Subject: Preheater and charging arm for magnesium ingots

Hello,

We build magnesium die-casting cells and need an ingot preheater with a gantry pick arm, to stand beside the melting furnace. Operators now carry cold ingots to the melt by hand, and a damp one spits. We expect to take about 40 machines a year.

The ingots are 65 x 65 x 560 mm and weigh 4 kg, with an ear 60 mm long and 25 mm thick at each end. Heavier alloys are coming, so rate the feeder for ingots of 8 kg and the arm for 12 kg. We need at least 18 of the 4 kg ingots an hour, each at 200 to 300 °C after at least 20 minutes in the heat. One filling should last for 25 ingots, and nobody should lift one above 1.2 m.

The furnace has two charging ports, 200 mm square, with their rims 1,400 mm above the floor. Their centres lie 650 and 1,050 mm out from the side of your frame. Ingots go in end first. They must clear the rims by 150 mm on the way and be let go at least 200 mm below them, where the port's own chute takes over.

There is room for 2.8 m of length, 2.3 m across with the arm, and 3.5 m of height. The limit on mass is 1,000 kg. Two people must be able to move the machine aside when the furnace is relined. We supply 380 V three-phase, five-wire, up to 22 kW, and dry air at 0.5 MPa.

The cell is fenced, hot and dusty. Magnesium crumbs must not reach a heater. If power or air fails, the arm must keep hold of its ingot.

We sell in the middle of the market. Your shop, as we understand it, is a steel fabricator with a small machine shop, and there is no money for dies, moulds or patterns.

Regards

The designer's answer:

**What the numbers ask**

Eighteen ingots an hour is one every 200 s, so no axis has to be fast. Twenty minutes in the heat at that rate means at least six ingots in the oven at once. Heating 72 kg an hour by 280 K takes 72 × 1.05 × 280 / 3,600 = 6 kW. The hard parts are the height of the ports, the reach to the far one, and holding a hot ingot without air.

**Loading low, heating high**

Ingots lie crosswise on a ramp at 25°. They slide as long as friction stays below tan 25° = 0.47. A ramp straight into the oven would be simplest, but the oven chains run 1,230 mm above the floor and the ramp climbs another 400 mm, so people would lift to 1.63 m. Instead the ramp ends low, its upper edge at 1.08 m, and a twin-chain elevator lifts one ingot on each pair of lugs.

Its lugs stand 190 mm apart. Three ingots of 8 kg on the rising side need 3 × 78 N × 52 mm = 12 N m, plus friction. The worm gearmotor's limiter slips at 80 N m, so a jam stops the elevator before it damages the chain. Keepers in front of the chains hold the lugs level when the chains are slack.

**Heat without crumbs on the heaters**

A batch oven would have to heat a whole filling and then deliver it in a burst. A conveyor through a short oven suits a steady furnace better. The lining is 688 mm long and ingots lie 80 mm apart, which is 8.6 places, or over 28 minutes at 18 an hour.

Twelve heaters of 1.5 kW give 18 kW, which leaves 12 kW for losses and warming up. Six hang above the ingots. The other six lie in the tub under a closed stainless screen, with a crumb tray over it that is drawn out through a hatch. The tub has 50 mm of ceramic fibre and the hood roof 60 mm. Each hot liner is welded to its cool shell by one tab a side, so that it can grow. The exit door's cylinder stands below the mouth, out of the hot air.

**Standing the ingot on end**

The ports want the ingot end first. A wrist on the arm could turn it, but an ingot held level by its ear puts 12 × 9.81 × 0.25 = 29 N m on the grip, at the hottest end of the machine. A cradle beyond the oven does the turning instead. Its 50 mm air cylinder pushes 980 N on a lever of at least 49 mm, which is 48 N m. An 8 kg ingot needs 18 N m, and the cradle's own weight adds less than that.

**Reaching two ports in one line**

A swinging jib covers one radius, and the ports lie at two distances, so it would need a second, telescoping motion. A straight traverse reaches both. The carriage runs on two supported 20 mm rails along a boom, driven by a toothed belt.

The 400 W servo gives 1.27 N m × 10 × 0.9 on a 31.8 mm pulley radius, or 360 N. Carriage, lift and gripper are estimated at 30 kg, so with 12 kg of payload it could accelerate at 8.6 m/s². That would put 12 × 8.6 × 0.25 = 26 N m on the grip, so it is to be held to about 2 m/s². At 0.4 m/s the far port is under 4 s away.

The boom is a 180 × 70 × 8 channel. A closed tube would resist twist far better, but the channel's open back takes the servo and gives a key access to the idler's screws. The price is twist. The load hangs about 80 mm from the channel's shear centre, so 412 N makes 33 N m. Over the 1,050 mm beyond the near post that is about 0.5°, or 12 mm at the ingot's lower end, 1.4 m below the boom. A 65 mm ingot in a 200 mm port has 67 mm to spare on each side, so I accept it. A brace meets the boom 485 mm out from the near post.

Tipping is checked about the near levelling feet, 318 mm from the centreline. Load and carriage give 42 × 1.09 = 46 kg m and the boom about 15. The rest of the machine, over 750 kg, resists with about 240.

**A lift and grip that hold without air**

The lift needs 350 mm for the rims; a 500 mm air cylinder gives room on both sides. A screw axis would also do, but it needs a motor and brake on the carriage, and only a few heights matter. Raising works on the rod side: 0.5 × (1,963 − 314) = 825 N, against 255 N for the 14 kg arm and 12 kg of payload.

Four 16 mm rods guide the arm, each in two bushings 77 mm apart. The carriage travels with the arm raised. If it is then stopped hard, at the belt's 680 N peak, the side load makes about 150 N m, or 2 kN across four bushings. That is 500 N each, where this size is rated at about 770 N. The grip would take 12 × 16 × 0.25 = 48 N m, so the driver first brings the carriage to rest at 2 m/s², and only then does the brake close. That takes 0.4 / 2 = 0.2 s and puts 12 × 2 × 0.25 = 6 N m on the grip, as on any trip. The safety relay must therefore cut the servo's torque 0.3 s after the stop button is pressed. If power fails, a buffer module on the cabinet's 24 V supply has to feed the driver's control side and the brake's coil for that time, and the driver's capacitors and the carriage's own motion feed the motor. Neither delay nor module is in the cabinet's list yet. A fault in the driver itself still leaves the brake to stop the carriage hard. At the 660 N a jaw worked out below, teeth 32 mm high hold about 660 × 0.032 = 21 N m, not 48, so the brake must give way to one that slips sooner.

The gripper's 63 mm cylinder pushes 1,560 N into toggle links. On a 25 mm ear the links lie 21° from level, so each jaw presses with 780 × (40 / tan 21° + 6) / 131, about 660 N. Holding 120 N then needs a friction of 0.09. An ear that arrives turned, 65 mm wide, may get only 240 N a jaw and then needs 0.25, which relies on the hardened teeth. That is no margin at 12 kg, so every ingot must be laid on the ramp with its ears on edge, which brings their 25 mm between the jaws. The grip's piston then stands 8 mm from its closed end, but 19 mm on a turned ear. One of its two reed switches is set at the 8 mm, and without that signal the controller doesn't lift and raises the alarm.

Pilot check valves sit on the cylinders' own ports, so a burst hose drops nothing. The servo has a brake.

**Forty a year from plate, sheet and tube**

No piece needs a die or pattern of its own. Frames are S235 tube, sawn and welded, mostly 50 × 50 × 5. Plates and sheet are laser-cut, and bent where needed; only the terminal boxes' louvred ends come from the turret punch. Our own pieces in the oven's hot air are stainless 304. Shafts are C45, and so are the jaws, whose teeth are to be induction hardened. The carriage's main plate, gussets and blocks and the lift plate are 6061 aluminium to keep the moving mass down; the guide blocks are milled, so that their bushing seats come from one set-up.

Bearings, chains, sprockets, gearmotors, servo, rails, cylinders, heaters and castors are bought.

**Cables and hoses**

The control cabinet stands apart and plugs into three sockets under the oven. Terminals and valve board sit in a gasketed compartment there, away from dust and the drive chain. A conduit climbs the far side to the boom, one cable chain follows the carriage and a second follows the lift. From the carriage on, hoses are PTFE in steel braid.

**Building and servicing**

The base comes first, then the main frame on its studs. The tub is lowered in, followed by cradle, shafts, motors and chains, then the ramp and the hood. The gantry is bolted on with eight M12 screws. Carriage, lift and gripper are built on the bench and slid on from the boom's tip, before buffers and belt. For service the hood lifts off by its eyes, and every chain has a take-up.

**Check against the brief**

- Rate and time in heat: 18 an hour with 28 minutes each, met.
- Ingot temperature: missed as drawn. Reaching 200 °C in air at 280 °C in 28 minutes needs about 19 W/m²K at the surface. Natural convection gives about 7 and radiation on bare magnesium about 5, so without the heaters' direct glow the ingot reaches only about 155 °C. The hood needs a circulating fan, and both rows of heaters then need screens closed on every side; the fan's flow, the crumbs it stirs up and the sheaths' heat behind the screens have to be worked out. This is the largest open question.
- Ratings of 8 and 12 kg: met by calculation, save 12 kg on a turned ear, which the controller refuses to lift; the grip and the swing of a 12 kg ingot to be tested.
- Filling: 15 ingots on the ramp, 3 on the elevator and 12 on the conveyor, 30 against 25, met.
- Lifting height: 1.08 m against 1.2 m, met.
- Ports: both reached, with 10 mm of travel left beyond the far one before the buffer, met. The ingot's lower end passes 235 mm above the rim and is let go 265 mm below it, against 150 and 200 mm, met.
- Size: about 2.48 m long, 2.0 m across and 3.15 m high with the arm raised, within 2.8, 2.3 and 3.5 m, met.
- Mass: not shown yet. It is estimated at 900 kg before the fan and mesh, which leaves 100 kg for both, to be weighed.
- Moving: four braked castors rated 450 kg each. At 3 % rolling resistance the push is 265 N for two people, to be tested.
- Supply: air at 0.5 MPa, met. Power is 19.7 kW before the fan, which must make do with the 2.3 kW left of 22; open until it is sized.
- Crumbs: screen and tray keep falling crumbs off the lower heaters, but not those that a fan lifts; to be tested in use, with the closed screens in and the fan running.
- Heat and dust: the gripper has a heat shield and FKM seals, and the terminals a gasket. How hot the arm gets over an open port has to be worked out, and the open belt and rails tried in dust.
- Holding on failure: check valves, soft stop and brake provide it by calculation, once the cabinet has the delay and buffer module. With 8 kg or more it is missed when the driver itself fails, until the brake is changed; the stop with 12 kg and leakage over time are to be tested.
- Dies, moulds and patterns: none made for this machine, met.
- Price: not costed.

The elevator chains and belt run open, so the machine depends on the cell's fence. But the ramp is filled within reach of the elevator, so fixed mesh must enclose its front and sides, and the ramp up to 850 mm from the lugs, as ISO 13857 asks where an arm fits through the gap. That leaves about 130 mm at the ramp's top for laying ingots in, and the gap under the mesh's edge may be 120 mm high at most. This need is missed so far. The ramp is open between its strips, and the frame is open below and behind the elevator, among cables and chain take-ups. How the mesh closes there, and still comes off for service, has to be worked out.

The model that follows has neither the fan with its closed screens nor the mesh, and lacks the soft stop's delay, buffer module and new brake. Next:

1. Size the fan, close the heaters' screens, measure ingots heated with both and see that no crumbs reach a heater.
2. Draw the elevator's mesh.
3. Add what the soft stop lacks, then try it and the reed switch's block with 12 kg.
4. Work out the arm's temperature over a port.

All four hold up its release.

design.py (build123d, millimetres) builds the pieces and their assembly, and ends with product, the parts list, where each made piece names the folder of its shop programs. Its other words: bodies: what moves as one, the first standing still; joins: how the copies of a body hold; joints: a tree, each at 0 in the pose drawn; stops: copies that meet at the end of a range; loops: pins that close a linkage; couples: gears, screws, belts and cables; cables: drawn only; order: each copy with the way it comes from, and how far; show: about six seconds of the product at work; carries: the load of its use; yearly: how many are made in a year; spec: the ratings, loads, sizes and flows of such a product; drives: what moves each axis; tools: tool points with their payload; tolerances: datums, sizes and fits that matter, by piece. Part 1 of 6:

FILE: design.py
"""Magnesium ingot preheater with a gantry pick arm.

Ingots slide down a ramp, a twin-chain elevator lifts them, a conveyor carries them through an electric oven,
a cradle stands each on end, and the arm takes it by its ear out over the melting furnace.
X runs from the ramp to the mast, the boom points to -Y. "Near" is the -Y side.
"""
import math
from functools import cache

from build123d import *


SIDES = (-1, 1)  # near, far
PX, PY, PZ, NX, NY, NZ = (1, 0, 0), (0, 1, 0), (0, 0, 1), (-1, 0, 0), (0, -1, 0), (0, 0, -1)
COARSE = {3: 0.5, 4: 0.7, 5: 0.8, 6: 1, 8: 1.25, 10: 1.5, 12: 1.75, 16: 2, 24: 3}  # ISO 261 pitches
CLEAR = {3: 3.4, 4: 4.5, 5: 5.5, 6: 6.6, 8: 9, 10: 11, 12: 13.5, 24: 25}  # clearance holes
COUNTERSINK, SENSOR_HOLE = 13.44, 12.5  # for ISO 10642 M6, and for M12 sensors
NUT_HEIGHT = {16: 14.8, 24: 21.5}  # ISO 4032
CLINCH = {3: (4.2, 6.3, 1.5), 4: (5.4, 7.9, 2), 5: (6.4, 8.7, 2)}  # self-clinching nuts: hole, body, height
SENSOR_THREAD, SENSOR_GAP, BUSH_GRIP = 50, 2, 0.03
INGOT = (65, 560, 65)  # the thickest that lugs and top cover take, about 4 kg, with an ear 60 long and 25 thick at each end

# Stock sections: the two sides and the wall
BASE_TUBE, POCKET_TUBE, STAND_TUBE, RAMP_TUBE = (70, 100, 5), (70, 70, 5), (60, 40, 3), (40, 80, 3)
FRAME_TUBE, MAST_TUBE, BRACE_TUBE, LIFTING_TUBE = (50, 50, 5), (70, 50, 5), (40, 40, 3), (60, 40, 5)
BOOM_CHANNEL, GUIDE_ANGLE, RAMP_CROSS_TUBE = (180, 70, 8), (50, 50, 5), (40, 80, 6)
TUBE_CORNER = 1.5  # outer corner radius, in walls
BEND_RADIUS = {1.5: 2, 2: 2.5, 3: 4, 4: 5}  # inside, by thickness
CAP, LEAD_IN = 4, 0.5
EDGE_BREAK = 0.3  # on cut edges that a hand meets, where the piece is too large to tumble

# Base
BASE_X, BASE_Y, BASE_Z = (-830, 1500), 245, (135, 235)
BASE_CROSS_X = (-745, -300, -30, 1460)
MAGAZINE_STUD_X, SPARE_POCKET_X, POCKET_Y, POCKET_CAP = (-740, -300), (210, 400, 1410), 315, 12
CASTOR_PLATE, CASTOR_PLATE_Y = (195, 140, 10), 280
CASTOR_PLATE_X = ((-735, 1), (400, 1), (1402, -1))  # each with the way that it faces; the middle pair is spare
CASTOR_AT, CASTOR_HOLES, FOOT_AT = 45, (80, 60), (-75, 38)  # wheel and pedal swivel clear of the raised foot
WHEEL_D, WHEEL_WIDTH, CASTOR_SHEET, CASTOR_TRAIL, CASTOR_YAW = 100, 40, 6, 32, (0, 0, 180, 180)
FRAME_STUD_X, STUD_PAD, SLEEVE_D, WELD_CHAMFER = (260, 1475), (50, 50, 20), 32, 2
MAGAZINE_STUD, FRAME_STUDS_LONG, MAGAZINE_STUD_TOP = 500, (220, 400), 660

# Magazine
STAND_X, STAND_Y, STAND_Z = (-800, -230), 325, 315
RAMP_END, RAMP_SLOPE, RAMP_LENGTH = (-45, 680), 25, 950
RAMP_CROSS = (-930, -500, -60)
STRIP, STRIP_Y, STRIP_SPAN = (40, 8), 90, (-940, 91)
GUIDE_Y, GUIDE_LENGTH = INGOT[1] / 2 + 3, 930
EYE_BOSS, RAMP_EYE = (30, 45), -480
STOCK_SENSOR_X, STOCK_SENSOR_Z = -225, -24  # under the fifth ingot

# Main frame
T = FRAME_TUBE[0]
FRAME_LENGTH, FRAME_WIDTH, FRAME_Z = 1500, 700, (280, 1280)
SIDE_Y, INNER_Y, OUTER_Y = (FRAME_WIDTH - T) / 2, FRAME_WIDTH / 2 - T, FRAME_WIDTH / 2
SECOND_POST_X, LEG_X, REAR_X = 181, 1095, FRAME_LENGTH - T / 2
MID_Z, EXIT_BAR_Z, JACK_Z, TOP_Z, BOTTOM_Z = 800, 1080, 620, FRAME_Z[1] - T / 2, FRAME_Z[0] + T / 2
BOTTOM_CROSS_X, MID_CROSS_X = (T / 2, 775), (287, 412, 695, LEG_X, REAR_X)
PLATE, HEAD_PLATE_HEIGHT, SHAFT_HOLE = 10, 255, 45
STUD_LUG = (70, 90, 12)

# Chains: ISO 606 12B. Shafts: 30 h9 with DIN 6885 keys, in UCF206 and UCT206 units
PITCH, ROLLER_D, TEETH, DRIVE_TEETH = 19.05, 12, 17, 13
ELEVATOR_LINKS, OVEN_LINKS, DRIVE_LINKS, LUG_EVERY = 90, 148, 46, 10
ELEVATOR_Y, OVEN_CHAIN_Y, DRIVE_CHAIN_Y = 165, 108, 235
ELEVATOR_PHASE, FIRST_LUG = 0.3, 2
SHAFT_D, KEY, KEYSEAT, HUB_LENGTH, HUB_SCREW = 30, (8, 7, 28), 4, 35, 20
BEARING_FLANGE, BEARING_HOLES, RING_SCREW, TAKEUP_RING = 108, 83, 35, 18
TAKEUP_WAY = SECOND_POST_X - 1.5 * T
HEAD_X, HEAD_Z, MOTOR_Z = T + TAKEUP_WAY / 2, 1170, 640
LONG_SHAFT, FOOT_SHAFT, STUB_SHAFT, STUB_Y = 780, 694, 204, 172
LUG_REACH, LUG_TIP, LUG_THICK, LUG_PIN, CHAIN_SIDE, CHAIN_PLATE_R = 65, 56, 8, 6, 9.7, 8
TAKEUP_TOP, TAKEUP_GUIDE, JACK_LENGTH = 70, (8, 10, 135), 160
COLLAR_Y = 84
EXIT_SLIDE, NUT_BAR, JACK_TAB, JACK_TAB_Y, EXIT_JACK = (-3, 20), (105, 20), (20, 30), 8.5, 50  # the oven chains' take-up


def pitch_radius(teeth):
    return PITCH / 2 / math.sin(math.pi / teeth)


def centres(links, teeth):
    return (links - teeth) / 2 * PITCH


FOOT_Z = HEAD_Z - centres(ELEVATOR_LINKS, TEETH)
EXIT_X = HEAD_X + centres(OVEN_LINKS, TEETH)
DRIVE_ANGLE = math.degrees(math.asin((MOTOR_Z - FOOT_Z) / centres(DRIVE_LINKS, DRIVE_TEETH)))
MOTOR_X = HEAD_X + centres(DRIVE_LINKS, DRIVE_TEETH) * math.cos(math.radians(DRIVE_ANGLE))

# Worm gearmotors, size 63
GEAR_WIDTH, GEAR_HOLES, WORM_OFFSET, MOTOR_D, MOTOR_END, MOUNT = 112, 67, 63, 136, 335, 8
ELEVATOR_MOTOR_Y, OVEN_MOTOR_Y, SLEEVE_SCREW, GEAR_SLIDE = 146, -222, 70, (-6, 6)
MOTOR_RIB, MOTOR_RIB_X = (92, 175), (287, 426)
M10_WASHER, M8_WASHER = (20, 10.5, 2), (16, 8.4, 1.6)  # ISO 7089

# Backing plates and top cover
BACKING, BACKING_R, BACKING_RUN, CHEEK_R = 3, 58, 60, 80
CENTRE_WIDTH, TONGUE_WIDTH, SIDE_BACKING_Y = 280, 170, (192, GUIDE_Y)
BACKING_BAR, BACKING_BAR_X, BACKING_BAR_Z, BACKING_BOSS_Y = (10, 50), HEAD_X - 20, (JACK_Z, 1040), (-265, -60, 60, 265)
BOSS_D, LUG_SENSOR_Z, CHAIN_GUIDE, CHAIN_GUIDE_Z = 20, 990, (20.5, 10), (560, 1090)
KEEPER, KEEPER_Y, KEEPER_Z = (40, 20, 4), CENTRE_WIDTH / 2 + 1, (545, 1160)
KEEPER_X = BACKING_BAR_X - BACKING_BAR[0] / 2 - KEEPER[0]
COVER_X, COVER_Y, COVER_HEIGHT, SHEET = (-40, 265), 315, 100, 2
COVER_SCREW_X = (70, 240)
EYE_AT, EYE_POSTS, EYE_POST = (150, 190), (70, 50), (10, 6, 40)
COVER_SLOTS = ((140, -230), (205, -230))

# Oven: 3 mm shell, ceramic fibre board
OVEN_X, OVEN_LENGTH, SHELL, BOARD, ROOF_BOARD, LINER = 695, 800, 3, 50, 60, 2
TUB_Y, RIM_BOARD, HEATER_PLATE = INNER_Y - 1, 10, (600, 100, 6)
GROWTH, LINER_LIP, LINER_TAB = (3, 2), 15, 100  # room for the hot liners along and across; their one welded tab a side
HOOD_SEAL, OVEN_GUIDE_Y, OVEN_GUIDE_LIP = (55, 12), GUIDE_Y + 2, 12
TUB_Z, TUB_RIM, HOOD_Z, THROAT_Z, THROAT_Y = (825, 1230), 1224, (1280, 1520), 1325, 292
HEATER_X, HEATER_Z, HEATER_D, HEATER_LENGTH, HEATER_SCREW = [110 * (k - 2.5) for k in range(6)], (935, 1400), 25, 520, 22
HEATER_COLD, HEATER_SLOT = 85, (33, 28)  # the unheated length at the flange; the slots let liner and guard grow past the sheaths
LEAD_X, LEAD_D, TUB_LEAD_Y, BLOCK_Z, BLOCK_SCREW, BLOCK_WAY = -225, 22, -150, 42, 40, 11
PROBE_X, CUT_OUT_X, PROBE_Z = (-110, 220), 55, (1035, 1345)
GUARD_SIZE, GUARD_FLOOR, GUARD_SLOT, GUARD_GRID = (620, 340, 95), 55, (16, 70), (14, 3)
SCREEN_SIZE, RUNNER, RUNNER_X, EAVE = (620, 440, 85), (4, 430, 10), 200, (52, 44, 15)
CRUMB_TRAY, HATCH, HATCH_WAY, HATCH_SCREWS, HATCH_PLUG = (610, 495, 20), (670, 50), (620, 28), 645, 40
WEAR_RAIL, WEAR_RAIL_X, RETURN_RAIL_X, CHAIN_WAY = (10, 25), (168, 1288), (230, 1120), 32
RAIL_TIE, DOORWAY_X = (1104, 1200, 6), 1118
LIFTING_X, LIFTING_LENGTH, LIFTING_MITRE, LIFTING_EYE_Y, LIFTING_BOSS = (530, 935), 650, 20, 230, 25
TOGGLE_X = (390, 1000)
BOX, BOX_X, BOX_OPENING, LATCH_X, LATCH_Z, LATCH_DEPTH = (750, 100, 170), 690, (700, 126), -35, -25, 16
HINGE_PIN, DOOR_TAB, LATCH_CLAMP_Z = (14, 5), (40, 24), 8  # the pin: in from the jamb, and behind the front
LOUVRE, LOUVRE_PITCH, LOUVRES = (50, 10, 5), 24, 4
FLAP_X, FLAP_Z, FLAP, FLAP_LIP, FLAP_ROD, FLAP_BUSH, FLAP_LUG_Y = 365, 1342, (560, 88), (22, 55), 8, 12, 284
DOOR_Z, DOOR_Y, DOOR_EAR, DOOR_STROKE, DOOR_PLAY = (1233, 1335), 297, 312, 100, 1
DOOR_GROWTH = 2  # room at each side for the hot door
DOOR_LEG, DOOR_BAR_Z, DOOR_TANG, DOOR_FOOT = 10, (948, 978), 80, 935
DOOR_PAN, DOOR_BOARD = (560, 90, 17), 15
DOOR_GUIDE_Z, DOOR_CYLINDER_X, DOOR_SHELF_Z, DOOR_SHELF = (1285, 1440), 1136, 900, (60, 50)
OVEN_END = OVEN_X + OVEN_LENGTH / 2
RAIL_TOP, RETURN_TOP = (HEAD_Z + s * pitch_radius(TEETH) - ROLLER_D / 2 for s in (1, -1))
CHAIN_TOP = HEAD_Z + pitch_radius(TEETH) + CHAIN_PLATE_R

# Drive guard under the oven
GUARD_Y, GUARD_Z = (-196, 290), (505, 820)
GUARD_X = (MID_CROSS_X[0] - T / 2 - SHEET, MID_CROSS_X[2] + T / 2 + SHEET)
GUARD_SCREW_Y, GUARD_COVER_Y, GUARD_COVER_Z = (-140, 110), (GUARD_Y[0] + 15, GUARD_Y[1] - 15), ((530, 750), (660, 750))
COMPARTMENT_Y, COMPARTMENT_TOP, MOUTH_LAND, GASKET = -62, 766, 15, 12
PCB, PCB_HOLES, PCB_AT, PCB_STAND = (120, 80, 1.6), (110, 70), (345, -145), 8
BOARD_INPUT_Y, BOARD_OUTPUT_Y, BOARD_OUTPUT_X = -32, 32, (-44, -22, 0, 22, 44)
BOARD_TOP, BOARD_HEADER = GUARD_Z[0] + PCB_STAND + PCB[2], 8
STRIPS, STRIP_HEIGHT = ((36, 6, (560, 724)), (72, 5, (480, 575))), 42  # power and signals: ways, pitch, middle on the partition
ENTRY_AT, ENTRY_WINDOW, ENTRY_HOLES, ENTRY_PITCH = (480, 650), (112, 36), (130, 32), (15, 11)
VALVES_AT, VALVES_HOLES = (400, 20), 130
PLUGS_AT, PLUG_HOLES, PLUG_WINDOW = ((-142, 700), (-90, 640), (-142, 575)), (32, 103), (35, 86)  # heaters, motors, signals; size 16B housings
REGULATOR_AT, REGULATOR_HOLES = (40, 700), 36
GLANDS_AT, REAR_GLAND, GLAND_HOLE, EARTH_AT = ((670, -150), (615, -140), (300, 35)), (-32, 745), 40.5, (540, -130)
STOP_Z, STOP_HOLES, FRAME_EARTH_Y = 950, 90, -20

# Upender: two forks that hold the ingot near its ends, turned a quarter by an air cylinder
PICK_X, PICK_Y = 1180, -300
CRADLE_X, CRADLE_SHEET, CRADLE_SEAT, CRADLE_GAP = (-33, 33), 8, 33, INGOT[2] + 7
FORK_Y, FORK_TINE, FORK_LEAD, FOOT_WIDTH = 160, 18, (14, 7), 70
PIVOT_Y, PIVOT_Z, CRANK, CRANK_THICK, PIVOT_D = PICK_Y + CRADLE_SEAT + CRADLE_GAP / 2, 1193, 49, 15, 20
CRADLE_END = -OVEN_GUIDE_Y - 4 - PIVOT_Y
HUB_D, HUB_X, BUSH_D, ARM = 40, (-42, 52), 25, 12
ROD_CLEVIS, REAR_CLEVIS = (32, 16, 16), (60, 32, 12)  # width, gap and pin of ISO 8140 M16 and of ISO 15552 MP2, 50 bore
TILT_LENGTH, ANCHOR_BAR = 344, (30, 25)
ARM_X = (PICK_X + HUB_X[0] - 2.6 - ARM / 2, PICK_X + HUB_X[1] + 2.6 + ARM / 2)
TILT_Y, TILT_Z = PIVOT_Y + CRANK, PIVOT_Z - CRANK - TILT_LENGTH
ANCHOR_LENGTH, TILT_TIE_Z = 215, 115
STEADY_Y, STEADY_Z, STEADY_WIDTH, STEADY_GAP, STEADY_SCREW_Y = (-346, -315, -240, -130, -90), 1472, 40, 3, (-333, -106)

# Mast and boom
MAST_X, BOOM_Z, BOOM_TIP = 1280, 2530, -1560
BOOM_BOTTOM, BOOM_TOP = BOOM_Z - BOOM_CHANNEL[0] / 2, BOOM_Z + BOOM_CHANNEL[0] / 2
MAST_BOLT_X, MAST_PLATE = [1318 + 54 * k for k in range(4)], (225, 100)
STRUT_LEAN, STRUT_DEPTH, STRUT_WIDTH, STRUT_SHEET = 21, 70, 40, 3
BRACE_ANGLE, BRACE_Z = 30, 2160
PANEL, PANEL_Z, PANEL_WINDOW, PANEL_SCREWS, LAMP_Y = (25, 170, 125), 2060, (130, 80), (138, 92), -50
MAST_HOLE_Z, MAST_HOLE = (1350, PANEL_Z), 14
RAIL_Z, RAIL_Y, RAIL_HEIGHT, RAIL_HOLES, RAIL_PITCH, RAIL_COUNT = 63, (-1510, -110), 27, 30, 105, 14  # SBR20
BUFFER, BUFFER_SHOULDER, BUFFER_THREAD = (30, 12), 8, (6, 11)  # a rubber ring on an ISO 7379 shoulder screw
PULLEY_Y, IDLER_Y, PULLEY_PD, BELT_X, BELT = -20, -1485, 63.66, 1256, (16, 2)  # AT5, 40 teeth
PULLEY_D, PULLEY_FLANGE, PULLEY_WIDTH = 62.4, 68, 22
SERVO_PILOT, SERVO_PCD, SERVO_SHAFT = 50, 70, 14
WINDOW_Y, WINDOW_HEIGHT, SLOT_Y, IDLER_BOLTS, IDLER_PLATE = (-1540, -1464), 44, (-1527, -1458), (36, 66), (60, 90, 10)
SLOT_NUT, TENSION_TAB, TENSION_AT, TENSION_SCREW = (50, 12, 6), (18, 30, 8), (7, 48), 35
TRAY_X, TRAY_WIDTH, TRAY_LENGTH, TRAY_Y, TRAY_HEIGHTS, TRAY_HOLES, TRAY_SHEET = 1335, 60, 530, (-670, -1200), (36, 46), 440, 1.5
DOG, DOG_Y = (16, 40, 8), (PICK_Y, -1000, -1400)  # home and the two charging ports
CHAIN_FIXED_Y, CHAIN_D, CHAIN_END_HOLES = -830, 28, 20
TRAVERSE = (-90, 1110)

# Carriage and lift; y is measured from the lift's axis
CARRIAGE, CARRIAGE_Z, BLOCK_Y, BLOCK_HOLES, BLOCK_HEIGHT = (12, 204), (-92, 115), 75, 35, 23  # SBR20UU
CARRIAGE_X = MAST_X - RAIL_HEIGHT - BLOCK_HEIGHT - CARRIAGE[0]
GUIDE_BLOCK, GUIDE_BLOCK_Z, GUIDE_SCREWS = (2 * (CARRIAGE_X - PICK_X), 144, 45), 2508, (44, 24)
ROD_GRID, ROD_D, LIFT_BUSH = (40, 100), 16, (28, 37)  # LM16UU
LIFT_SEAT = LIFT_BUSH[0] + 0.04
UPPER_BLOCK_Z, CARRIAGE_NOTCH = 2585, (84, 20)
GUSSET, GUSSET_SCREW_Z = 8, 28
CLAMP, CLAMP_Y, CLAMP_Z, CLAMP_PLATE, CLAMP_MIDDLE = (44, 72, 12), 118, 25, (38, 60, 5), (BELT_X - CARRIAGE_X - CARRIAGE[0], 2)
CLAMP_GROOVE, CLAMP_FLANK, CLAMP_TEETH, BELT_PITCH = (19.5, 2.5, 1.3), 25, 12, 5  # the AT5 tooth: its tip, a tenth more than its height, its flanks
LIFT_STROKE, LIFT_BARREL, LIFT_PILOT, LIFT_HOLES, LIFT_PORT_TURN = 500, (55, 570), 36, 32, 40
LIFT_PLATE, LIFT_PLATE_Z, COUPLING = (72, 140, 15), 2000, 45
BRACKET_TOP, BRACKET_SHEET, BRACKET_SCREW_Y, SENSOR_X = 2730, 3, (-70, -20), 1291
SHIELD, SHIELD_Y, SHIELD_ARM, LIFT_CHAIN_X, LIFT_CHAIN_Y, LIFT_CHAIN_Z = 3, (-85, 80), 215, 18, 186, 2488
AIR_PORT, CHECK_LENGTH, CHECK_PORTS = (13.2, 1.34, 20), 36, (14, 29)  # G1/4: thread, pitch and boss; the check valves' inlet and pilot

# Gripper
GRIP_HOLES, GRIP_SPACER, GRIP_PLATE, GRIP_BODY, GRIP_BORE_D, GRIP_STROKE = 56.5, (12, 7, 24), (72, 90, 8), (75, 65), 63, 25
HEAD, CHEEK, CHEEK_GAP, CHEEK_SCREW_Y = (76, 104, 15), 10, 27, 44
JAW, JAW_PIVOT, JAW_TAIL, JAW_LENGTH, JAW_GAP, JAW_PIN, JAW_BUSH = 15, (38, 1795), (8, 40), 150, 12, 10, 14
CROSS_PIN, LINK, LINK_PIN = (10, 45), (5, 17), 8
SHOE_PINS = ((-12, -126), (16, -126))
SHIELD_Z = LIFT_PLATE_Z - LIFT_PLATE[2] - GRIP_SPACER[2] - SHIELD
GRIP_Z = SHIELD_Z - GRIP_PLATE[2] - GRIP_BODY[1]
LINK_RUN = (JAW_PIVOT[0] + JAW_TAIL[0] - CROSS_PIN[0], JAW_TAIL[1] - CROSS_PIN[1])
LINK_LENGTH = math.hypot(*LINK_RUN)


# ---------------------------------------------------------------- features, used inside a BuildPart

ACROSS = {"X": Plane.YZ, "Y": Plane.ZX, "Z": Plane.XY}
CUT = Mode.SUBTRACT


def on(x, y, z, way=PZ):
    """A place whose z axis points along way."""
    return Location(Plane((x, y, z), z_dir=way))


def both(size):
    return (-size / 2, size / 2)


def grid(a, b):
    return [(u, v) for u in both(a) for v in both(b)]


def block(x, y, z, mode=Mode.ADD):
    """A box between the limits x, y and z."""
    with Locations(tuple(sum(limits) / 2 for limits in (x, y, z))):
        Box(*(abs(b - a) for a, b in (x, y, z)), mode=mode)


def pegs(points, way, d, length, mode=Mode.ADD):
    with Locations(*[on(*point, way) for point in points]):
        Cylinder(d / 2, length, align=(Align.CENTER, Align.CENTER, Align.MIN), mode=mode)


def disc(d, z, mode=Mode.ADD):
    """A cylinder on the z axis, between the limits z."""
    pegs([(0, 0, min(z))], PZ, d, abs(z[1] - z[0]), mode)


def holes(points, way, d, depth):
    pegs(points, way, d, depth, CUT)


def blind_taps(points, way, d, depth):
    """Tapped holes, with the core drill three pitches deeper and its point."""
    core, deep = round(d - COARSE[d], 1), depth + 3 * COARSE[d]
    holes(points, way, d, depth)
    holes(points, way, core, deep)
    with Locations(*[on(*point, way) * Pos(0, 0, deep) for point in points]):
        Cone(core / 2, 0, 0.3 * core, align=(Align.CENTER, Align.CENTER, Align.MIN), mode=CUT)


def raise_to(sketch, plane, limits, mode=Mode.ADD):
    """Extrudes a sketch between two limits along the plane's normal."""
    extrude(plane.offset(min(limits)) * sketch, abs(limits[1] - limits[0]), dir=plane.z_dir, mode=mode)


def outline(points, radius=0):
    with BuildSketch(mode=Mode.PRIVATE) as shape:
        with BuildLine():
            FilletPolyline(*points, radius=radius, close=True) if radius else Polyline(*points, close=True)
        make_face()
    return shape.sketch


def rounded(u, v, radius):
    """A rectangle between the limits u and v, with round corners."""
    with BuildSketch(mode=Mode.PRIVATE) as shape:
        with Locations((sum(u) / 2, sum(v) / 2)):
            RectangleRounded(abs(u[1] - u[0]), abs(v[1] - v[0]), radius)
    return shape.sketch


def slots(points, length, width, angle=0):
    with BuildSketch(mode=Mode.PRIVATE) as shape:
        with Locations(*points):
            SlotOverall(length, width, rotation=angle)
    return shape.sketch


def hexagon(flats):
    with BuildSketch(mode=Mode.PRIVATE) as shape:
        RegularPolygon(flats / 2, 6, major_radius=False)
    return shape.sketch


def folded(points, t, radius=None):
    """The section of a bent sheet. Its one face runs through points, and the metal lies to the left of them."""
    radius = radius or BEND_RADIUS[t]
    path = [Vector(*point) for point in points]
    ways = [(b - a).normalized() for a, b in zip(path, path[1:])]
    lefts = [Vector(-way.Y, way.X) for way in ways]
    other = [p + (a + b) * (t / (1 + a.dot(b))) for p, a, b in zip(path, lefts[:1] + lefts, lefts + lefts[-1:])]
    with BuildSketch(mode=Mode.PRIVATE) as shape:
        with BuildLine():
            Polyline(*path, *other[::-1], close=True)
        make_face()
        for k, (a, b) in enumerate(zip(ways, ways[1:]), 1):
            outside, inside = (path[k], other[k]) if a.cross(b).Z > 0 else (other[k], path[k])
            fillet(shape.vertices().sort_by_distance(inside)[0], radius)
            fillet(shape.vertices().sort_by_distance(outside)[0], radius + t)
    return shape.sketch


def tube(axis, length, w, h, wall):
    """A length of hollow section, centred on the origin; w lies along the next axis."""
    corner = TUBE_CORNER * wall
    raise_to(rounded(both(w), both(h), corner), ACROSS[axis], both(length))
    raise_to(rounded(both(w - 2 * wall), both(h - 2 * wall), corner - wall), ACROSS[axis], both(length), CUT)


def saw_off(point, normal):
    split(bisect_by=Plane(point, z_dir=normal), keep=Keep.BOTTOM)


def turned(profile):
    """Revolves a profile of (radius, z) about the z axis."""
    revolve(Plane.XZ * outline(profile), Axis.Z)


def break_edges(piece, t, size):
    """Chamfers the cut edges on both faces of a sheet, but not its round holes. Size 0 leaves the piece as it comes from laser and brake."""
    def is_sharp(edge):
        one, other = (face.normal_at(edge @ 0.5) for face in piece.faces() if edge in face.edges())
        return one.dot(other) < 0.5

    if size:
        of_holes = [edge for face in piece.faces() if any(rim.is_closed for rim in face.outer_wire().edges()) for edge in face.edges()]
        chamfer([edge for edge in piece.edges() if edge not in of_holes and abs(edge.length - t) > 0.001 and is_sharp(edge)], size)


def break_ends(piece, axis, ends=(0, -1)):
    """Rounds off the sawn ends of a section, inside and out; 0 is the low end and -1 the high one."""
    flats = piece.faces().filter_by(GeomType.PLANE).sort_by(axis)
    fillet([edge for end in ends for edge in flats[end].edges()], EDGE_BREAK)


def sin(degrees):
    return math.sin(math.radians(degrees))


def cos(degrees):
    return math.cos(math.radians(degrees))


def tan(degrees):
    return math.tan(math.radians(degrees))


def plain_tube(axis, length, section=FRAME_TUBE):
    with BuildPart() as piece:
        tube(axis, length, *section)
    return piece.part


def plain_plate(w, h, t, corner, hole=0, edge_break=0):
    with BuildPart() as piece:
        raise_to(rounded(both(w), both(h), corner), Plane.XY, (0, t))
        if hole:
            disc(hole, (0, t), CUT)
        break_edges(piece, t, edge_break)
    return piece.part


def sleeve(outside, bore, length):
    with BuildPart() as piece:
        disc(outside, (0, length))
        disc(bore, (0, length), CUT)
    return piece.part


# ---------------------------------------------------------------- base

def make_base_rail():
    return plain_tube("X", BASE_X[1] - BASE_X[0] - 2 * CAP, BASE_TUBE)


def make_base_cross_tube():
    w, h, wall = BASE_TUBE
    return plain_tube("Y", 2 * BASE_Y - w, (h, w, wall))


def make_base_cap():
    return plain_plate(BASE_TUBE[0], BASE_TUBE[1], CAP, TUBE_CORNER * BASE_TUBE[2])


def make_pocket():
    return plain_tube("Z", BASE_Z[1] - BASE_Z[0] - POCKET_CAP, POCKET_TUBE)


def make_pocket_cap():
    return plain_plate(*POCKET_TUBE[:2], POCKET_CAP, TUBE_CORNER * POCKET_TUBE[2])


def make_stud_cap():
    return plain_plate(*POCKET_TUBE[:2], POCKET_CAP, TUBE_CORNER * POCKET_TUBE[2], hole=24)


def make_stud_pad():
    return plain_plate(*STUD_PAD, 5, hole=24)


def make_castor_plate():
    length, width, t = CASTOR_PLATE
    with BuildPart() as piece:
        raise_to(rounded(both(length), both(width), 5), Plane.XY, both(t))
        holes([(CASTOR_AT + x, y, t / 2) for x, y in grid(*CASTOR_HOLES)], NZ, 8, t)
        holes([(*FOOT_AT, t / 2)], NZ, 16, t)
    return piece.part


# ---------------------------------------------------------------- magazine

def under_ramp(x):
    """Height of the ramp's underside."""
    return RAMP_END[1] - RAMP_TUBE[1] / cos(RAMP_SLOPE) + (RAMP_END[0] - x) * tan(RAMP_SLOPE)


def stand_post(x):
    height = under_ramp(x) - STAND_Z
    with BuildPart() as piece:
        tube("Z", 2 * height + 100, *STAND_TUBE)
        saw_off((0, 0, 0), NZ)
        saw_off((0, 0, height), (sin(RAMP_SLOPE), 0, cos(RAMP_SLOPE)))
        break_ends(piece, Axis.Z, [0])
    return piece.part


def make_tall_stand_post():
    return stand_post(STAND_X[0])


def make_short_stand_post():
    return stand_post(STAND_X[1])


def make_stand_rail():
    w, h, wall = STAND_TUBE
    with BuildPart() as piece:
        tube("X", STAND_X[1] - STAND_X[0] - w, w, h, wall)
        break_ends(piece, Axis.X)
        holes([(x - sum(STAND_X) / 2, 0, h / 2) for x in MAGAZINE_STUD_X], NZ, SLEEVE_D, h)
    return piece.part


def stud_sleeve(length):
    """It is welded into both walls and dressed flush, and keeps the stud's nuts from crushing the tube."""
    with BuildPart() as piece:
        disc(SLEEVE_D, (0, length))
        chamfer(piece.edges().filter_by(GeomType.CIRCLE), WELD_CHAMFER)
        disc(CLEAR[24], (0, length), CUT)
    return piece.part


def make_stand_sleeve():
    return stud_sleeve(STAND_TUBE[1])


def make_stand_cross_rail():
    w, h, wall = STAND_TUBE
    return plain_tube("Y", 2 * STAND_Y - h, (h, w, wall))


def make_ramp_side():
    return plain_tube("X", RAMP_LENGTH - 2 * CAP, RAMP_TUBE)


def make_ramp_cap():
    return plain_plate(*RAMP_TUBE[:2], CAP, TUBE_CORNER * RAMP_TUBE[2])


def make_ramp_cross_tube():
    w, h, wall = RAMP_CROSS_TUBE
    with BuildPart() as piece:
        tube("Y", 2 * STAND_Y - w, h, w, wall)
        holes([(0, s * STRIP_Y, h / 2) for s in SIDES], NZ, 6, wall)
    return piece.part


def make_ramp_guide():
    w, h, wall = GUIDE_ANGLE
    with BuildPart() as piece:
        raise_to(outline([(0, 0), (w, 0), (w, wall), (wall, wall), (wall, h), (0, h)]), Plane.YZ, both(GUIDE_LENGTH))
        break_ends(piece, Axis.X)
    return piece.part


def make_slide_strip(edge_break=EDGE_BREAK):
    w, t = STRIP
    with BuildPart() as piece:
        raise_to(rounded(STRIP_SPAN, both(w), 3), Plane.XY, (0, t))
        with Locations(*[(x, 0, t) for x in RAMP_CROSS]):
            CounterSinkHole(CLEAR[6] / 2, COUNTERSINK / 2, counter_sink_angle=90)
        break_edges(piece, t, edge_break)
    return piece.part


def make_eye_boss():
    return sleeve(EYE_BOSS[0], 12, EYE_BOSS[1])


def make_sensor_tab():
    with BuildPart() as piece:
        raise_to(rounded((-20, RAMP_CROSS[2] - RAMP_CROSS_TUBE[0] / 2 - STOCK_SENSOR_X), both(40), 2), Plane.XY, (0, MOUNT))
        disc(SENSOR_HOLE, (0, MOUNT), CUT)
    return piece.part


# ---------------------------------------------------------------- main frame

def make_front_post():
    with BuildPart() as piece:
        tube("Z", FRAME_Z[1] - FRAME_Z[0], *FRAME_TUBE)
        break_ends(piece, Axis.Z, [0])
    return piece.part


def make_rear_post():
    length = FRAME_Z[1] - FRAME_Z[0] - T
    with BuildPart() as piece:
        tube("Z", length, *FRAME_TUBE)
        holes([(0, T / 2, STOP_Z + z - FRAME_Z[0] - length / 2) for z in both(STOP_HOLES)], NY, 5, FRAME_TUBE[2])
        break_ends(piece, Axis.Z, [0])
    return piece.part


def make_second_post():
    return plain_tube("Z", TOP_Z - BOTTOM_Z - T)


def make_lower_leg():
    return plain_tube("Z", MID_Z - BOTTOM_Z - T)


def make_upper_leg():
    return plain_tube("Z", TOP_Z - MID_Z - T)


def make_bottom_rail():
    return plain_tube("X", FRAME_LENGTH - 2 * T)


def make_mid_rail():
    return plain_tube("X", REAR_X - SECOND_POST_X - T)


TOP_RAIL_X = (T, LEG_X + T / 2 - CAP)  # it ends here, and leaves a gap for the standing ingot


def make_top_rail():
    with BuildPart() as piece:
        tube("X", TOP_RAIL_X[1] - TOP_RAIL_X[0], *FRAME_TUBE)
        holes([(x - sum(TOP_RAIL_X) / 2, 0, T / 2) for x in COVER_SCREW_X], NZ, 5, FRAME_TUBE[2])
    return piece.part


def make_frame_cap():
    return plain_plate(T, T, CAP, TUBE_CORNER * FRAME_TUBE[2])


def make_exit_bar():
    with BuildPart() as piece:
        tube("X", REAR_X - LEG_X - T, *FRAME_TUBE)
        break_ends(piece, Axis.X)
    return piece.part


def make_cross_rail():
    return plain_tube("Y", 2 * INNER_Y)


def make_guard_rail():
    with BuildPart() as piece:
        tube("Y", 2 * INNER_Y, *FRAME_TUBE)
        break_ends(piece, Axis.Y)
        holes([(-T / 2, y, 0) for y in GUARD_SCREW_Y], PX, 5, FRAME_TUBE[2])
        holes([(T / 2, FRAME_EARTH_Y, 0)], NX, 5, FRAME_TUBE[2])
    return piece.part


def make_stud_rail():
    with BuildPart() as piece:
        tube("Y", 2 * INNER_Y, *FRAME_TUBE)
        holes([(0, s * BASE_Y, T / 2) for s in SIDES], NZ, SLEEVE_D, T)
    return piece.part


def make_frame_sleeve():
    return stud_sleeve(T)


def make_stud_lug():
    w, reach, t = STUD_LUG
    with BuildPart() as piece:
        raise_to(rounded(both(w), (BASE_Y - INNER_Y, BASE_Y - INNER_Y + reach), 2), Plane.XY, (0, t))
        disc(CLEAR[24] + 1, (0, t), CUT)
    return piece.part


def make_mast_seat():
    with BuildPart() as piece:
        block((0, FRAME_LENGTH - MAST_X), both(T), both(T))
        blind_taps([(x - MAST_X, -T / 2, 0) for x in MAST_BOLT_X], PY, 12, 28)
    return piece.part


def make_jack_block():
    with BuildPart() as piece:
        Box(TAKEUP_WAY, T, T)
        disc(16, both(T), CUT)
    return piece.part


def make_take_up_guide():
    with BuildPart() as piece:
        Box(*TAKEUP_GUIDE)
    return piece.part


def slide_slots(points, slide, d, t):
    """Slots that let a screw or shaft of the diameter d move along x between the limits slide."""
    raise_to(slots([(x + sum(slide) / 2, y) for x, y in points], d + slide[1] - slide[0], d), Plane.XY, (0, t), CUT)


def make_head_plate():
    """It carries a UCF206 flange unit at its origin."""
    top = TOP_Z - T / 2 - HEAD_Z
    with BuildPart() as piece:
        raise_to(rounded((T - HEAD_X, SECOND_POST_X - T / 2 - HEAD_X), (top - HEAD_PLATE_HEIGHT, top), 2), Plane.XY, (0, PLATE))
        disc(SHAFT_HOLE, (0, PLATE), CUT)
        holes([(x, y, 0) for x, y in grid(BEARING_HOLES, BEARING_HOLES)], PZ, 10, PLATE)
    return piece.part


def make_exit_plate():
    """Its UCF206 unit slides 23 in slots to tension the oven chain, which is more than taking out two links asks."""
    with BuildPart() as piece:
        raise_to(rounded((MAST_X - EXIT_X, REAR_X - T / 2 - EXIT_X), (EXIT_BAR_Z + T / 2 - HEAD_Z, TOP_Z - T / 2 - HEAD_Z), 2), Plane.XY, (0, PLATE))
        slide_slots([(0, 0)], EXIT_SLIDE, SHAFT_HOLE, PLATE)
        slide_slots(grid(BEARING_HOLES, BEARING_HOLES), EXIT_SLIDE, CLEAR[10], PLATE)
    return piece.part


def make_nut_bar():
    with BuildPart() as piece:
        raise_to(rounded(both(NUT_BAR[0]), both(NUT_BAR[1]), 2), Plane.XY, (0, PLATE))
        holes([(x, 0, 0) for x in both(BEARING_HOLES)], PZ, 10, PLATE)
    return piece.part


def make_jack_tab():
    """Its screw pushes the exit bearing outward."""
    reach, h = JACK_TAB
    with BuildPart() as piece:
        raise_to(rounded((0, reach), both(h), 1), Plane.YZ, (0, PLATE))
        holes([(0, JACK_TAB_Y, 0)], PX, 8, PLATE)
    return piece.part


def gear_plate(u, v, slide, bore):
    """A plate that carries a worm gearmotor by its side face; the slots let it move as its chain is tensioned."""
    with BuildPart() as piece:
        raise_to(rounded(u, v, 3), Plane.XY, (0, MOUNT))
        slide_slots([(0, 0)], slide, bore, MOUNT)
        slide_slots(grid(GEAR_HOLES, GEAR_HOLES), slide, CLEAR[8], MOUNT)
    return piece.part


def make_motor_plate():
    return gear_plate((MID_CROSS_X[0] - 15 - MOTOR_X, MID_CROSS_X[1] + 20 - MOTOR_X), (-55, MID_Z - T / 2 - MOTOR_Z), GEAR_SLIDE, 50)


def make_motor_rib():
    """Two brace the motor plate against the drive chain's offset pull."""
    reach, drop = MOTOR_RIB
    with BuildPart() as piece:
        raise_to(outline([(0, 0), (-reach, 0), (-reach, -12), (-12, -drop), (0, -drop)]), Plane.YZ, both(MOUNT))
    return piece.part


def make_torque_plate():
    return gear_plate((-50, REAR_X + 20 - EXIT_X), (-50, TOP_Z - T / 2 - HEAD_Z), (EXIT_SLIDE[0] - 1, EXIT_SLIDE[1] + 1), 40)


def backing_bar(length):
    t, w = BACKING_BAR
    with BuildPart() as piece:
        Box(t, length, w)
        holes([(t / 2, y, 0) for y in BACKING_BOSS_Y], NX, CLEAR[8], t)
    return piece.part


def make_lower_backing_bar():
    return backing_bar(2 * INNER_Y)


def make_upper_backing_bar():
    return backing_bar(2 * (OUTER_Y - PLATE))


# ---------------------------------------------------------------- elevator and conveyor

HUB_KEY = ELEVATOR_Y + HUB_LENGTH - HUB_SCREW
HEAD_KEYS = (-HUB_KEY, HUB_KEY)  # along each shaft's z, which points to the near side
FOOT_KEYS = (-HUB_KEY, HUB_KEY, -DRIVE_CHAIN_Y - HUB_LENGTH + HUB_SCREW)
EXIT_KEYS = (-OVEN_CHAIN_Y + HUB_LENGTH - HUB_SCREW, OVEN_CHAIN_Y - HUB_LENGTH + HUB_SCREW, -OVEN_MOTOR_Y)
STUB_KEYS = (STUB_Y - ELEVATOR_MOTOR_Y, STUB_Y - DRIVE_CHAIN_Y - HUB_LENGTH + HUB_SCREW)


def keyed_shaft(length, keys):
    with BuildPart() as piece:
        disc(SHAFT_D, both(length))
        chamfer(piece.edges().filter_by(GeomType.CIRCLE), LEAD_IN)
        raise_to(slots([(z, 0) for z in keys], KEY[2], KEY[0]), Plane.ZX, (SHAFT_D / 2 - KEYSEAT, SHAFT_D), CUT)
    return piece.part


def make_head_shaft():
    return keyed_shaft(LONG_SHAFT, HEAD_KEYS)


def make_foot_shaft():
    return keyed_shaft(FOOT_SHAFT, FOOT_KEYS)


def make_conveyor_shaft():
    return keyed_shaft(LONG_SHAFT, EXIT_KEYS)


def make_motor_shaft():
    return keyed_shaft(STUB_SHAFT, STUB_KEYS)


def make_lug():
    """The dovetail tips the ingot toward the chain. x runs along the chain, y away from it."""
    half = [(19, -9), (19, 9), (15, 16), (LUG_TIP / 2, LUG_REACH)]
    with BuildPart() as piece:
        raise_to(outline(half + [(-x, y) for x, y in half[::-1]], 2), Plane.XY, both(LUG_THICK))
        holes([(x, 0, LUG_THICK / 2) for x in both(PITCH)], NZ, LUG_PIN + 0.2, LUG_THICK)
    return piece.part


BACKING_FOOT = BOTTOM_Z + T / 2 + 2 - HEAD_Z


def backing_section():
    """It rises in front of the chains and curves over the head shaft, which is the origin."""
    return folded([(BACKING_RUN, BACKING_R), (-BACKING_R, BACKING_R), (-BACKING_R, BACKING_FOOT)], BACKING, BACKING_R - BACKING)


def make_centre_backing(edge_break=EDGE_BREAK):
    with BuildPart() as piece:
        raise_to(backing_section(), Plane.XZ, both(CENTRE_WIDTH))
        for s in SIDES:  # room for the oven chains
            block(both(200), (s * TONGUE_WIDTH / 2, s * CENTRE_WIDTH), (-80, 100), CUT)
        holes([(-BACKING_R, 0, LUG_SENSOR_Z - HEAD_Z)], PX, 12, BACKING)
        break_edges(piece, BACKING, edge_break)
    return piece.part


def make_chain_guide():
    """The rollers of the loaded run bear on its edge."""
    w, t = CHAIN_GUIDE
    low, top = both(CHAIN_GUIDE_Z[1] - CHAIN_GUIDE_Z[0])
    with BuildPart() as piece:
        raise_to(outline([(0, low), (0, top), (4 - w, top), (-w, top - 20), (-w, low + 20), (4 - w, low)]), Plane.XZ, both(t))
    return piece.part


def make_chain_keeper():
    """Its lip lies 1.2 in front of the chain's inner plates."""
    (w, lip, t), length = KEEPER, KEEPER_Z[1] - KEEPER_Z[0]
    with BuildPart() as piece:
        raise_to(outline([(0, 0), (w, 0), (w, t), (t, t), (t, lip), (0, lip)]), Plane.XY, both(length))
        for s in SIDES:
            saw_off((0, 0, s * length / 2), (1, 0, s))
    return piece.part


def make_side_backing(edge_break=EDGE_BREAK):
    with BuildPart() as piece:
        raise_to(backing_section(), Plane.XZ, both(SIDE_BACKING_Y[1] - SIDE_BACKING_Y[0]))
        break_edges(piece, BACKING, edge_break)
    return piece.part


def make_guide_cheek(edge_break=EDGE_BREAK):
    inner = BACKING_R - 2 * BACKING
    with BuildPart() as piece:
        path = [(BACKING_RUN, CHEEK_R), (-CHEEK_R, CHEEK_R), (-CHEEK_R, BACKING_FOOT)]
        raise_to(folded(path, CHEEK_R - inner, inner), Plane.XZ, both(BACKING))
        break_edges(piece, BACKING, edge_break)
    return piece.part


BOSS_LENGTH = BACKING_BAR_X - BACKING_BAR[0] / 2 - (HEAD_X - BACKING_R + BACKING)


def make_backing_boss():
    return sleeve(BOSS_D, 8, BOSS_LENGTH)


def make_top_cover(edge_break=EDGE_BREAK):
    bend, h = BEND_RADIUS[SHEET] + SHEET, COVER_HEIGHT
    hat = [(OUTER_Y, SHEET), (COVER_Y, SHEET), (COVER_Y, h), (-COVER_Y, h), (-COVER_Y, SHEET), (-OUTER_Y, SHEET)]
    with BuildPart() as piece:
        raise_to(folded(hat, SHEET), Plane.YZ, (COVER_X[0] + bend + 1, COVER_X[1]))
        raise_to(folded([(COVER_X[0] + 20, h), (COVER_X[0], h), (COVER_X[0], 0)], SHEET), Plane.XZ, both(2 * (COVER_Y - bend - 1)))
        block((COVER_X[0], COVER_X[0] + SHEET), both(2 * COVER_Y), (0, h - bend - 2))
        holes([(x, s * SIDE_Y, SHEET) for x in COVER_SCREW_X for s in SIDES], NZ, CLEAR[5], SHEET)
        holes([(EYE_AT[0] + x, EYE_AT[1] + y, h) for x, y in grid(*EYE_POSTS)], NZ, CLEAR[5], SHEET)
        holes([(*EYE_AT, h)], NZ, 24, SHEET)
        raise_to(slots(COVER_SLOTS, 70, 14, 90), Plane.XY, (h - SHEET, h), CUT)
        break_edges(piece, SHEET, edge_break)
    return piece.part


def make_eye_plate():
    with BuildPart() as piece:
        raise_to(rounded(both(EYE_POSTS[0] + 20), both(EYE_POSTS[1] + 20), 6), Plane.XY, (0, BACKING))
        holes([(x, y, 0) for x, y in grid(*EYE_POSTS)], PZ, CLEAR[5], BACKING)
        disc(12, (0, BACKING), CUT)
    return piece.part


def make_eye_post():
    return sleeve(*EYE_POST)


def chain_rail(span):
    with BuildPart() as piece:
        w, h = WEAR_RAIL
        left, right = both(span[1] - span[0])
        raise_to(outline([(left, -h), (right, -h), (right, -4), (right - 20, 0), (left + 20, 0), (left, -4)]), Plane.XZ, both(w))
    return piece.part


def make_wear_rail():
    return chain_rail(WEAR_RAIL_X)


def make_return_rail():
    """It carries the return run through the oven. The 6 mm that the hot chain grows hang between its end and the driving sprocket; the take-up removes wear."""
    return chain_rail(RETURN_RAIL_X)


def make_rail_tie():
    """It carries the two ingot sensors and the screw that the cradle rests on."""
    x0, x1, t = RAIL_TIE
    with BuildPart() as piece:
        raise_to(rounded((x0 - PICK_X, x1 - PICK_X), (-OVEN_CHAIN_Y, FORK_Y + 15), 3), Plane.XY, (0, t))
        holes([(x - PICK_X, 0, 0) for x in (DOORWAY_X, PICK_X)], PZ, SENSOR_HOLE, t)
        holes([(0, FORK_Y, 0)], PZ, 8, t)
    return piece.part


# ---------------------------------------------------------------- oven; each piece's origin lies in line with its middle or its outer face

LINER_X = OVEN_LENGTH / 2 - SHELL - BOARD - GROWTH[0]
TUB_LINER_Y, HOOD_LINER_Y = TUB_Y - SHELL - BOARD - GROWTH[1], OUTER_Y - SHELL - BOARD - GROWTH[1]
TUB_FLOOR, HOOD_ROOF = TUB_Z[0] + SHELL + BOARD, HOOD_Z[1] - SHELL - ROOF_BOARD
RIM_GAP = LINER + 3  # boards stop short of the liner's bends
HOOD_RIM = HOOD_Z[0] + HOOD_SEAL[1]
SCREEN_TOP = TUB_FLOOR + LINER + SCREEN_SIZE[2]
HATCH_Z = SCREEN_TOP + RUNNER[2] + CRUMB_TRAY[2] / 2


def heater_holes(y, z, depth):
    holes([(x, y, z) for x in HEATER_X], PY, HEATER_D + 2, depth)


def heater_slots(y, z, depth):
    raise_to(slots([(x, z) for x in HEATER_X], *HEATER_SLOT), Plane.XZ, (-y, -y - depth), CUT)


def probe_holes(y, z, d, depth):
    """For the two thermocouples and the cut-out."""
    holes([(x, y, z) for x in (*PROBE_X, CUT_OUT_X)], NY, d, depth)


def hatch_way(y, base):
    raise_to(rounded(both(HATCH_WAY[0]), [HATCH_Z - base + z for z in both(HATCH_WAY[1])], 2), Plane.XZ, [-v for v in y], CUT)


def fixing_holes(y, z, depth, m5, m4):
    """For the heaters' screws, the earth stud, the terminal block and the leads."""
    holes([(x, y, z + s * HEATER_SCREW) for x in HEATER_X for s in SIDES] + [(LEAD_X, y, z - BLOCK_Z)], PY, m5, depth)
    holes([(LEAD_X + s * BLOCK_SCREW, y, z + BLOCK_Z) for s in SIDES], PY, m4, depth)
    holes([(LEAD_X, y, z)], PY, LEAD_D, depth)


def shell_holes(y, z, probe_z):
    """Heaters on the near wall; thermocouples and cut-out on the far one, where no sheath shines on them."""
    heater_holes(-y, z, SHELL)
    fixing_holes(-y, z, SHELL, CLEAR[5], CLEAR[4])
    probe_holes(y, probe_z, 12, SHELL)


def make_heater_plate():
    """Welded behind the shell, it gives the screws a full thread."""
    length, h, t = HEATER_PLATE
    with BuildPart() as piece:
        raise_to(rounded(both(length), both(h), 4), Plane.XZ, (-t, 0))
        heater_holes(0, 0, t)
        fixing_holes(0, 0, t, 5, 4)
    return piece.part


def chain_ways(x, base):
    """Notches for the conveyor's upper run and windows for its return."""
    for s in SIDES:
        y = (s * OVEN_CHAIN_Y - CHAIN_WAY / 2, s * OVEN_CHAIN_Y + CHAIN_WAY / 2)
        block(x, y, (RAIL_TOP - WEAR_RAIL[1] - base, TUB_Z[1] - base), CUT)
        block(x, y, (RETURN_TOP - WEAR_RAIL[1] - base, RETURN_TOP + 22 - base), CUT)


def make_tub_shell(edge_break=EDGE_BREAK):
    height = TUB_Z[1] - TUB_Z[0]
    with BuildPart() as piece:
        raise_to(folded([(-TUB_Y, height), (-TUB_Y, 0), (TUB_Y, 0), (TUB_Y, height)], SHELL), Plane.YZ, both(OVEN_LENGTH))
        shell_holes(TUB_Y, HEATER_Z[0] - TUB_Z[0], PROBE_Z[0] - TUB_Z[0])
        holes([(LEAD_X, TUB_LEAD_Y, 0)], PZ, LEAD_D, SHELL)
        hatch_way((TUB_Y - SHELL, TUB_Y), TUB_Z[0])
        holes([(x, TUB_Y, HATCH_Z - TUB_Z[0]) for x in both(HATCH_SCREWS)], NY, CLINCH[5][0], SHELL)
        break_edges(piece, SHELL, edge_break)
    return piece.part


def make_tub_end():
    with BuildPart() as piece:
        raise_to(rounded(both(2 * (TUB_Y - SHELL)), (SHELL, TUB_RIM - TUB_Z[0]), BEND_RADIUS[SHELL]), Plane.YZ, (0, SHELL))
        chain_ways((0, SHELL), TUB_Z[0])
    return piece.part


def liner_tabs(lip, shell, z):
    """The lips stop short of the cool shell; one tab on each, at mid-length, is welded to it."""
    for s in SIDES:
        block(both(LINER_TAB), (s * lip, s * shell), (z, z + LINER))


def make_tub_liner():
    y, h, lip = TUB_LINER_Y, TUB_RIM - LINER - TUB_FLOOR, OVEN_GUIDE_Y + 2 * LINER
    with BuildPart() as piece:
        raise_to(folded([(-lip, h), (-y, h), (-y, 0), (y, 0), (y, h), (lip, h)], LINER), Plane.YZ, both(2 * LINER_X))
        liner_tabs(lip, TUB_Y - SHELL, h)
        heater_slots(-y, HEATER_Z[0] - TUB_FLOOR, LINER)
        probe_holes(y, PROBE_Z[0] - TUB_FLOOR, 12, LINER)
        hatch_way((y - LINER, y), TUB_FLOOR)
    return piece.part

def make_tub_liner_end():
    h = TUB_RIM - LINER - TUB_FLOOR
    with BuildPart() as piece:
        raise_to(folded([(-BOARD, h), (0, h), (0, LINER)], LINER), Plane.XZ, both(2 * (TUB_LINER_Y - LINER)))
        for s in SIDES:
            block((0, LINER), (s * (TUB_LINER_Y - 6), s * TUB_LINER_Y), (0, 6), CUT)
        chain_ways((-BOARD, LINER), TUB_FLOOR)
    return piece.part


def make_eave():
    """It sheds what falls near the liner's end into the crumb tray; the origin is at its bend."""
    reach, drop, flange = EAVE
    with BuildPart() as piece:
        raise_to(folded([(0, flange), (0, 0), (reach, -drop)], LINER), Plane.XZ, both(2 * (TUB_LINER_Y - LINER) - 1))
    return piece.part


OVEN_GUIDE_X = (WEAR_RAIL_X[0], OVEN_END - GROWTH[0])


def make_oven_guide():
    """It takes the ingots' ends over from the guide cheek, and keeps them off the rim board."""
    h = HOOD_Z[0] - 1 - TUB_RIM
    with BuildPart() as piece:
        raise_to(folded([(OVEN_GUIDE_LIP, h), (0, h), (0, 0)], LINER), Plane.YZ, both(OVEN_GUIDE_X[1] - OVEN_GUIDE_X[0]))
    return piece.part


def make_hood_shell(edge_break=EDGE_BREAK):
    height = HOOD_Z[1] - HOOD_Z[0]
    with BuildPart() as piece:
        raise_to(folded([(OUTER_Y, 0), (OUTER_Y, height), (-OUTER_Y, height), (-OUTER_Y, 0)], SHELL), Plane.YZ, both(OVEN_LENGTH))
        shell_holes(OUTER_Y, HEATER_Z[1] - HOOD_Z[0], PROBE_Z[1] - HOOD_Z[0])
        holes([(LEAD_X, -OUTER_Y + SHELL + BOARD / 2 + 5, height)], NZ, 20, SHELL)
        break_edges(piece, SHELL, edge_break)
    return piece.part


def hood_end():
    raise_to(rounded(both(2 * (OUTER_Y - SHELL)), (0, HOOD_Z[1] - HOOD_Z[0] - SHELL), BEND_RADIUS[SHELL]), Plane.YZ, (0, SHELL))
    block((0, SHELL), both(2 * THROAT_Y), (0, THROAT_Z - HOOD_Z[0]), CUT)


def make_hood_entry_end():
    with BuildPart() as piece:
        hood_end()
    return piece.part


def make_hood_exit_end():
    with BuildPart() as piece:
        hood_end()
        holes([(0, -y, STEADY_Z - HOOD_Z[0]) for y in STEADY_SCREW_Y], PX, CLINCH[5][0], SHELL)
    return piece.part


def make_hood_liner():
    """Its lips lie on the fibre seals, clear of the frame."""
    y, h, lip = HOOD_LINER_Y, HOOD_ROOF - HOOD_RIM, HOOD_LINER_Y + LINER_LIP
    with BuildPart() as piece:
        raise_to(folded([(lip, LINER), (y, LINER), (y, h), (-y, h), (-y, LINER), (-lip, LINER)], LINER), Plane.YZ, both(2 * LINER_X))
        liner_tabs(lip, OUTER_Y - SHELL, 0)
        heater_slots(-y, HEATER_Z[1] - HOOD_RIM, LINER)
        probe_holes(y, PROBE_Z[1] - HOOD_RIM, 12, LINER)
    return piece.part
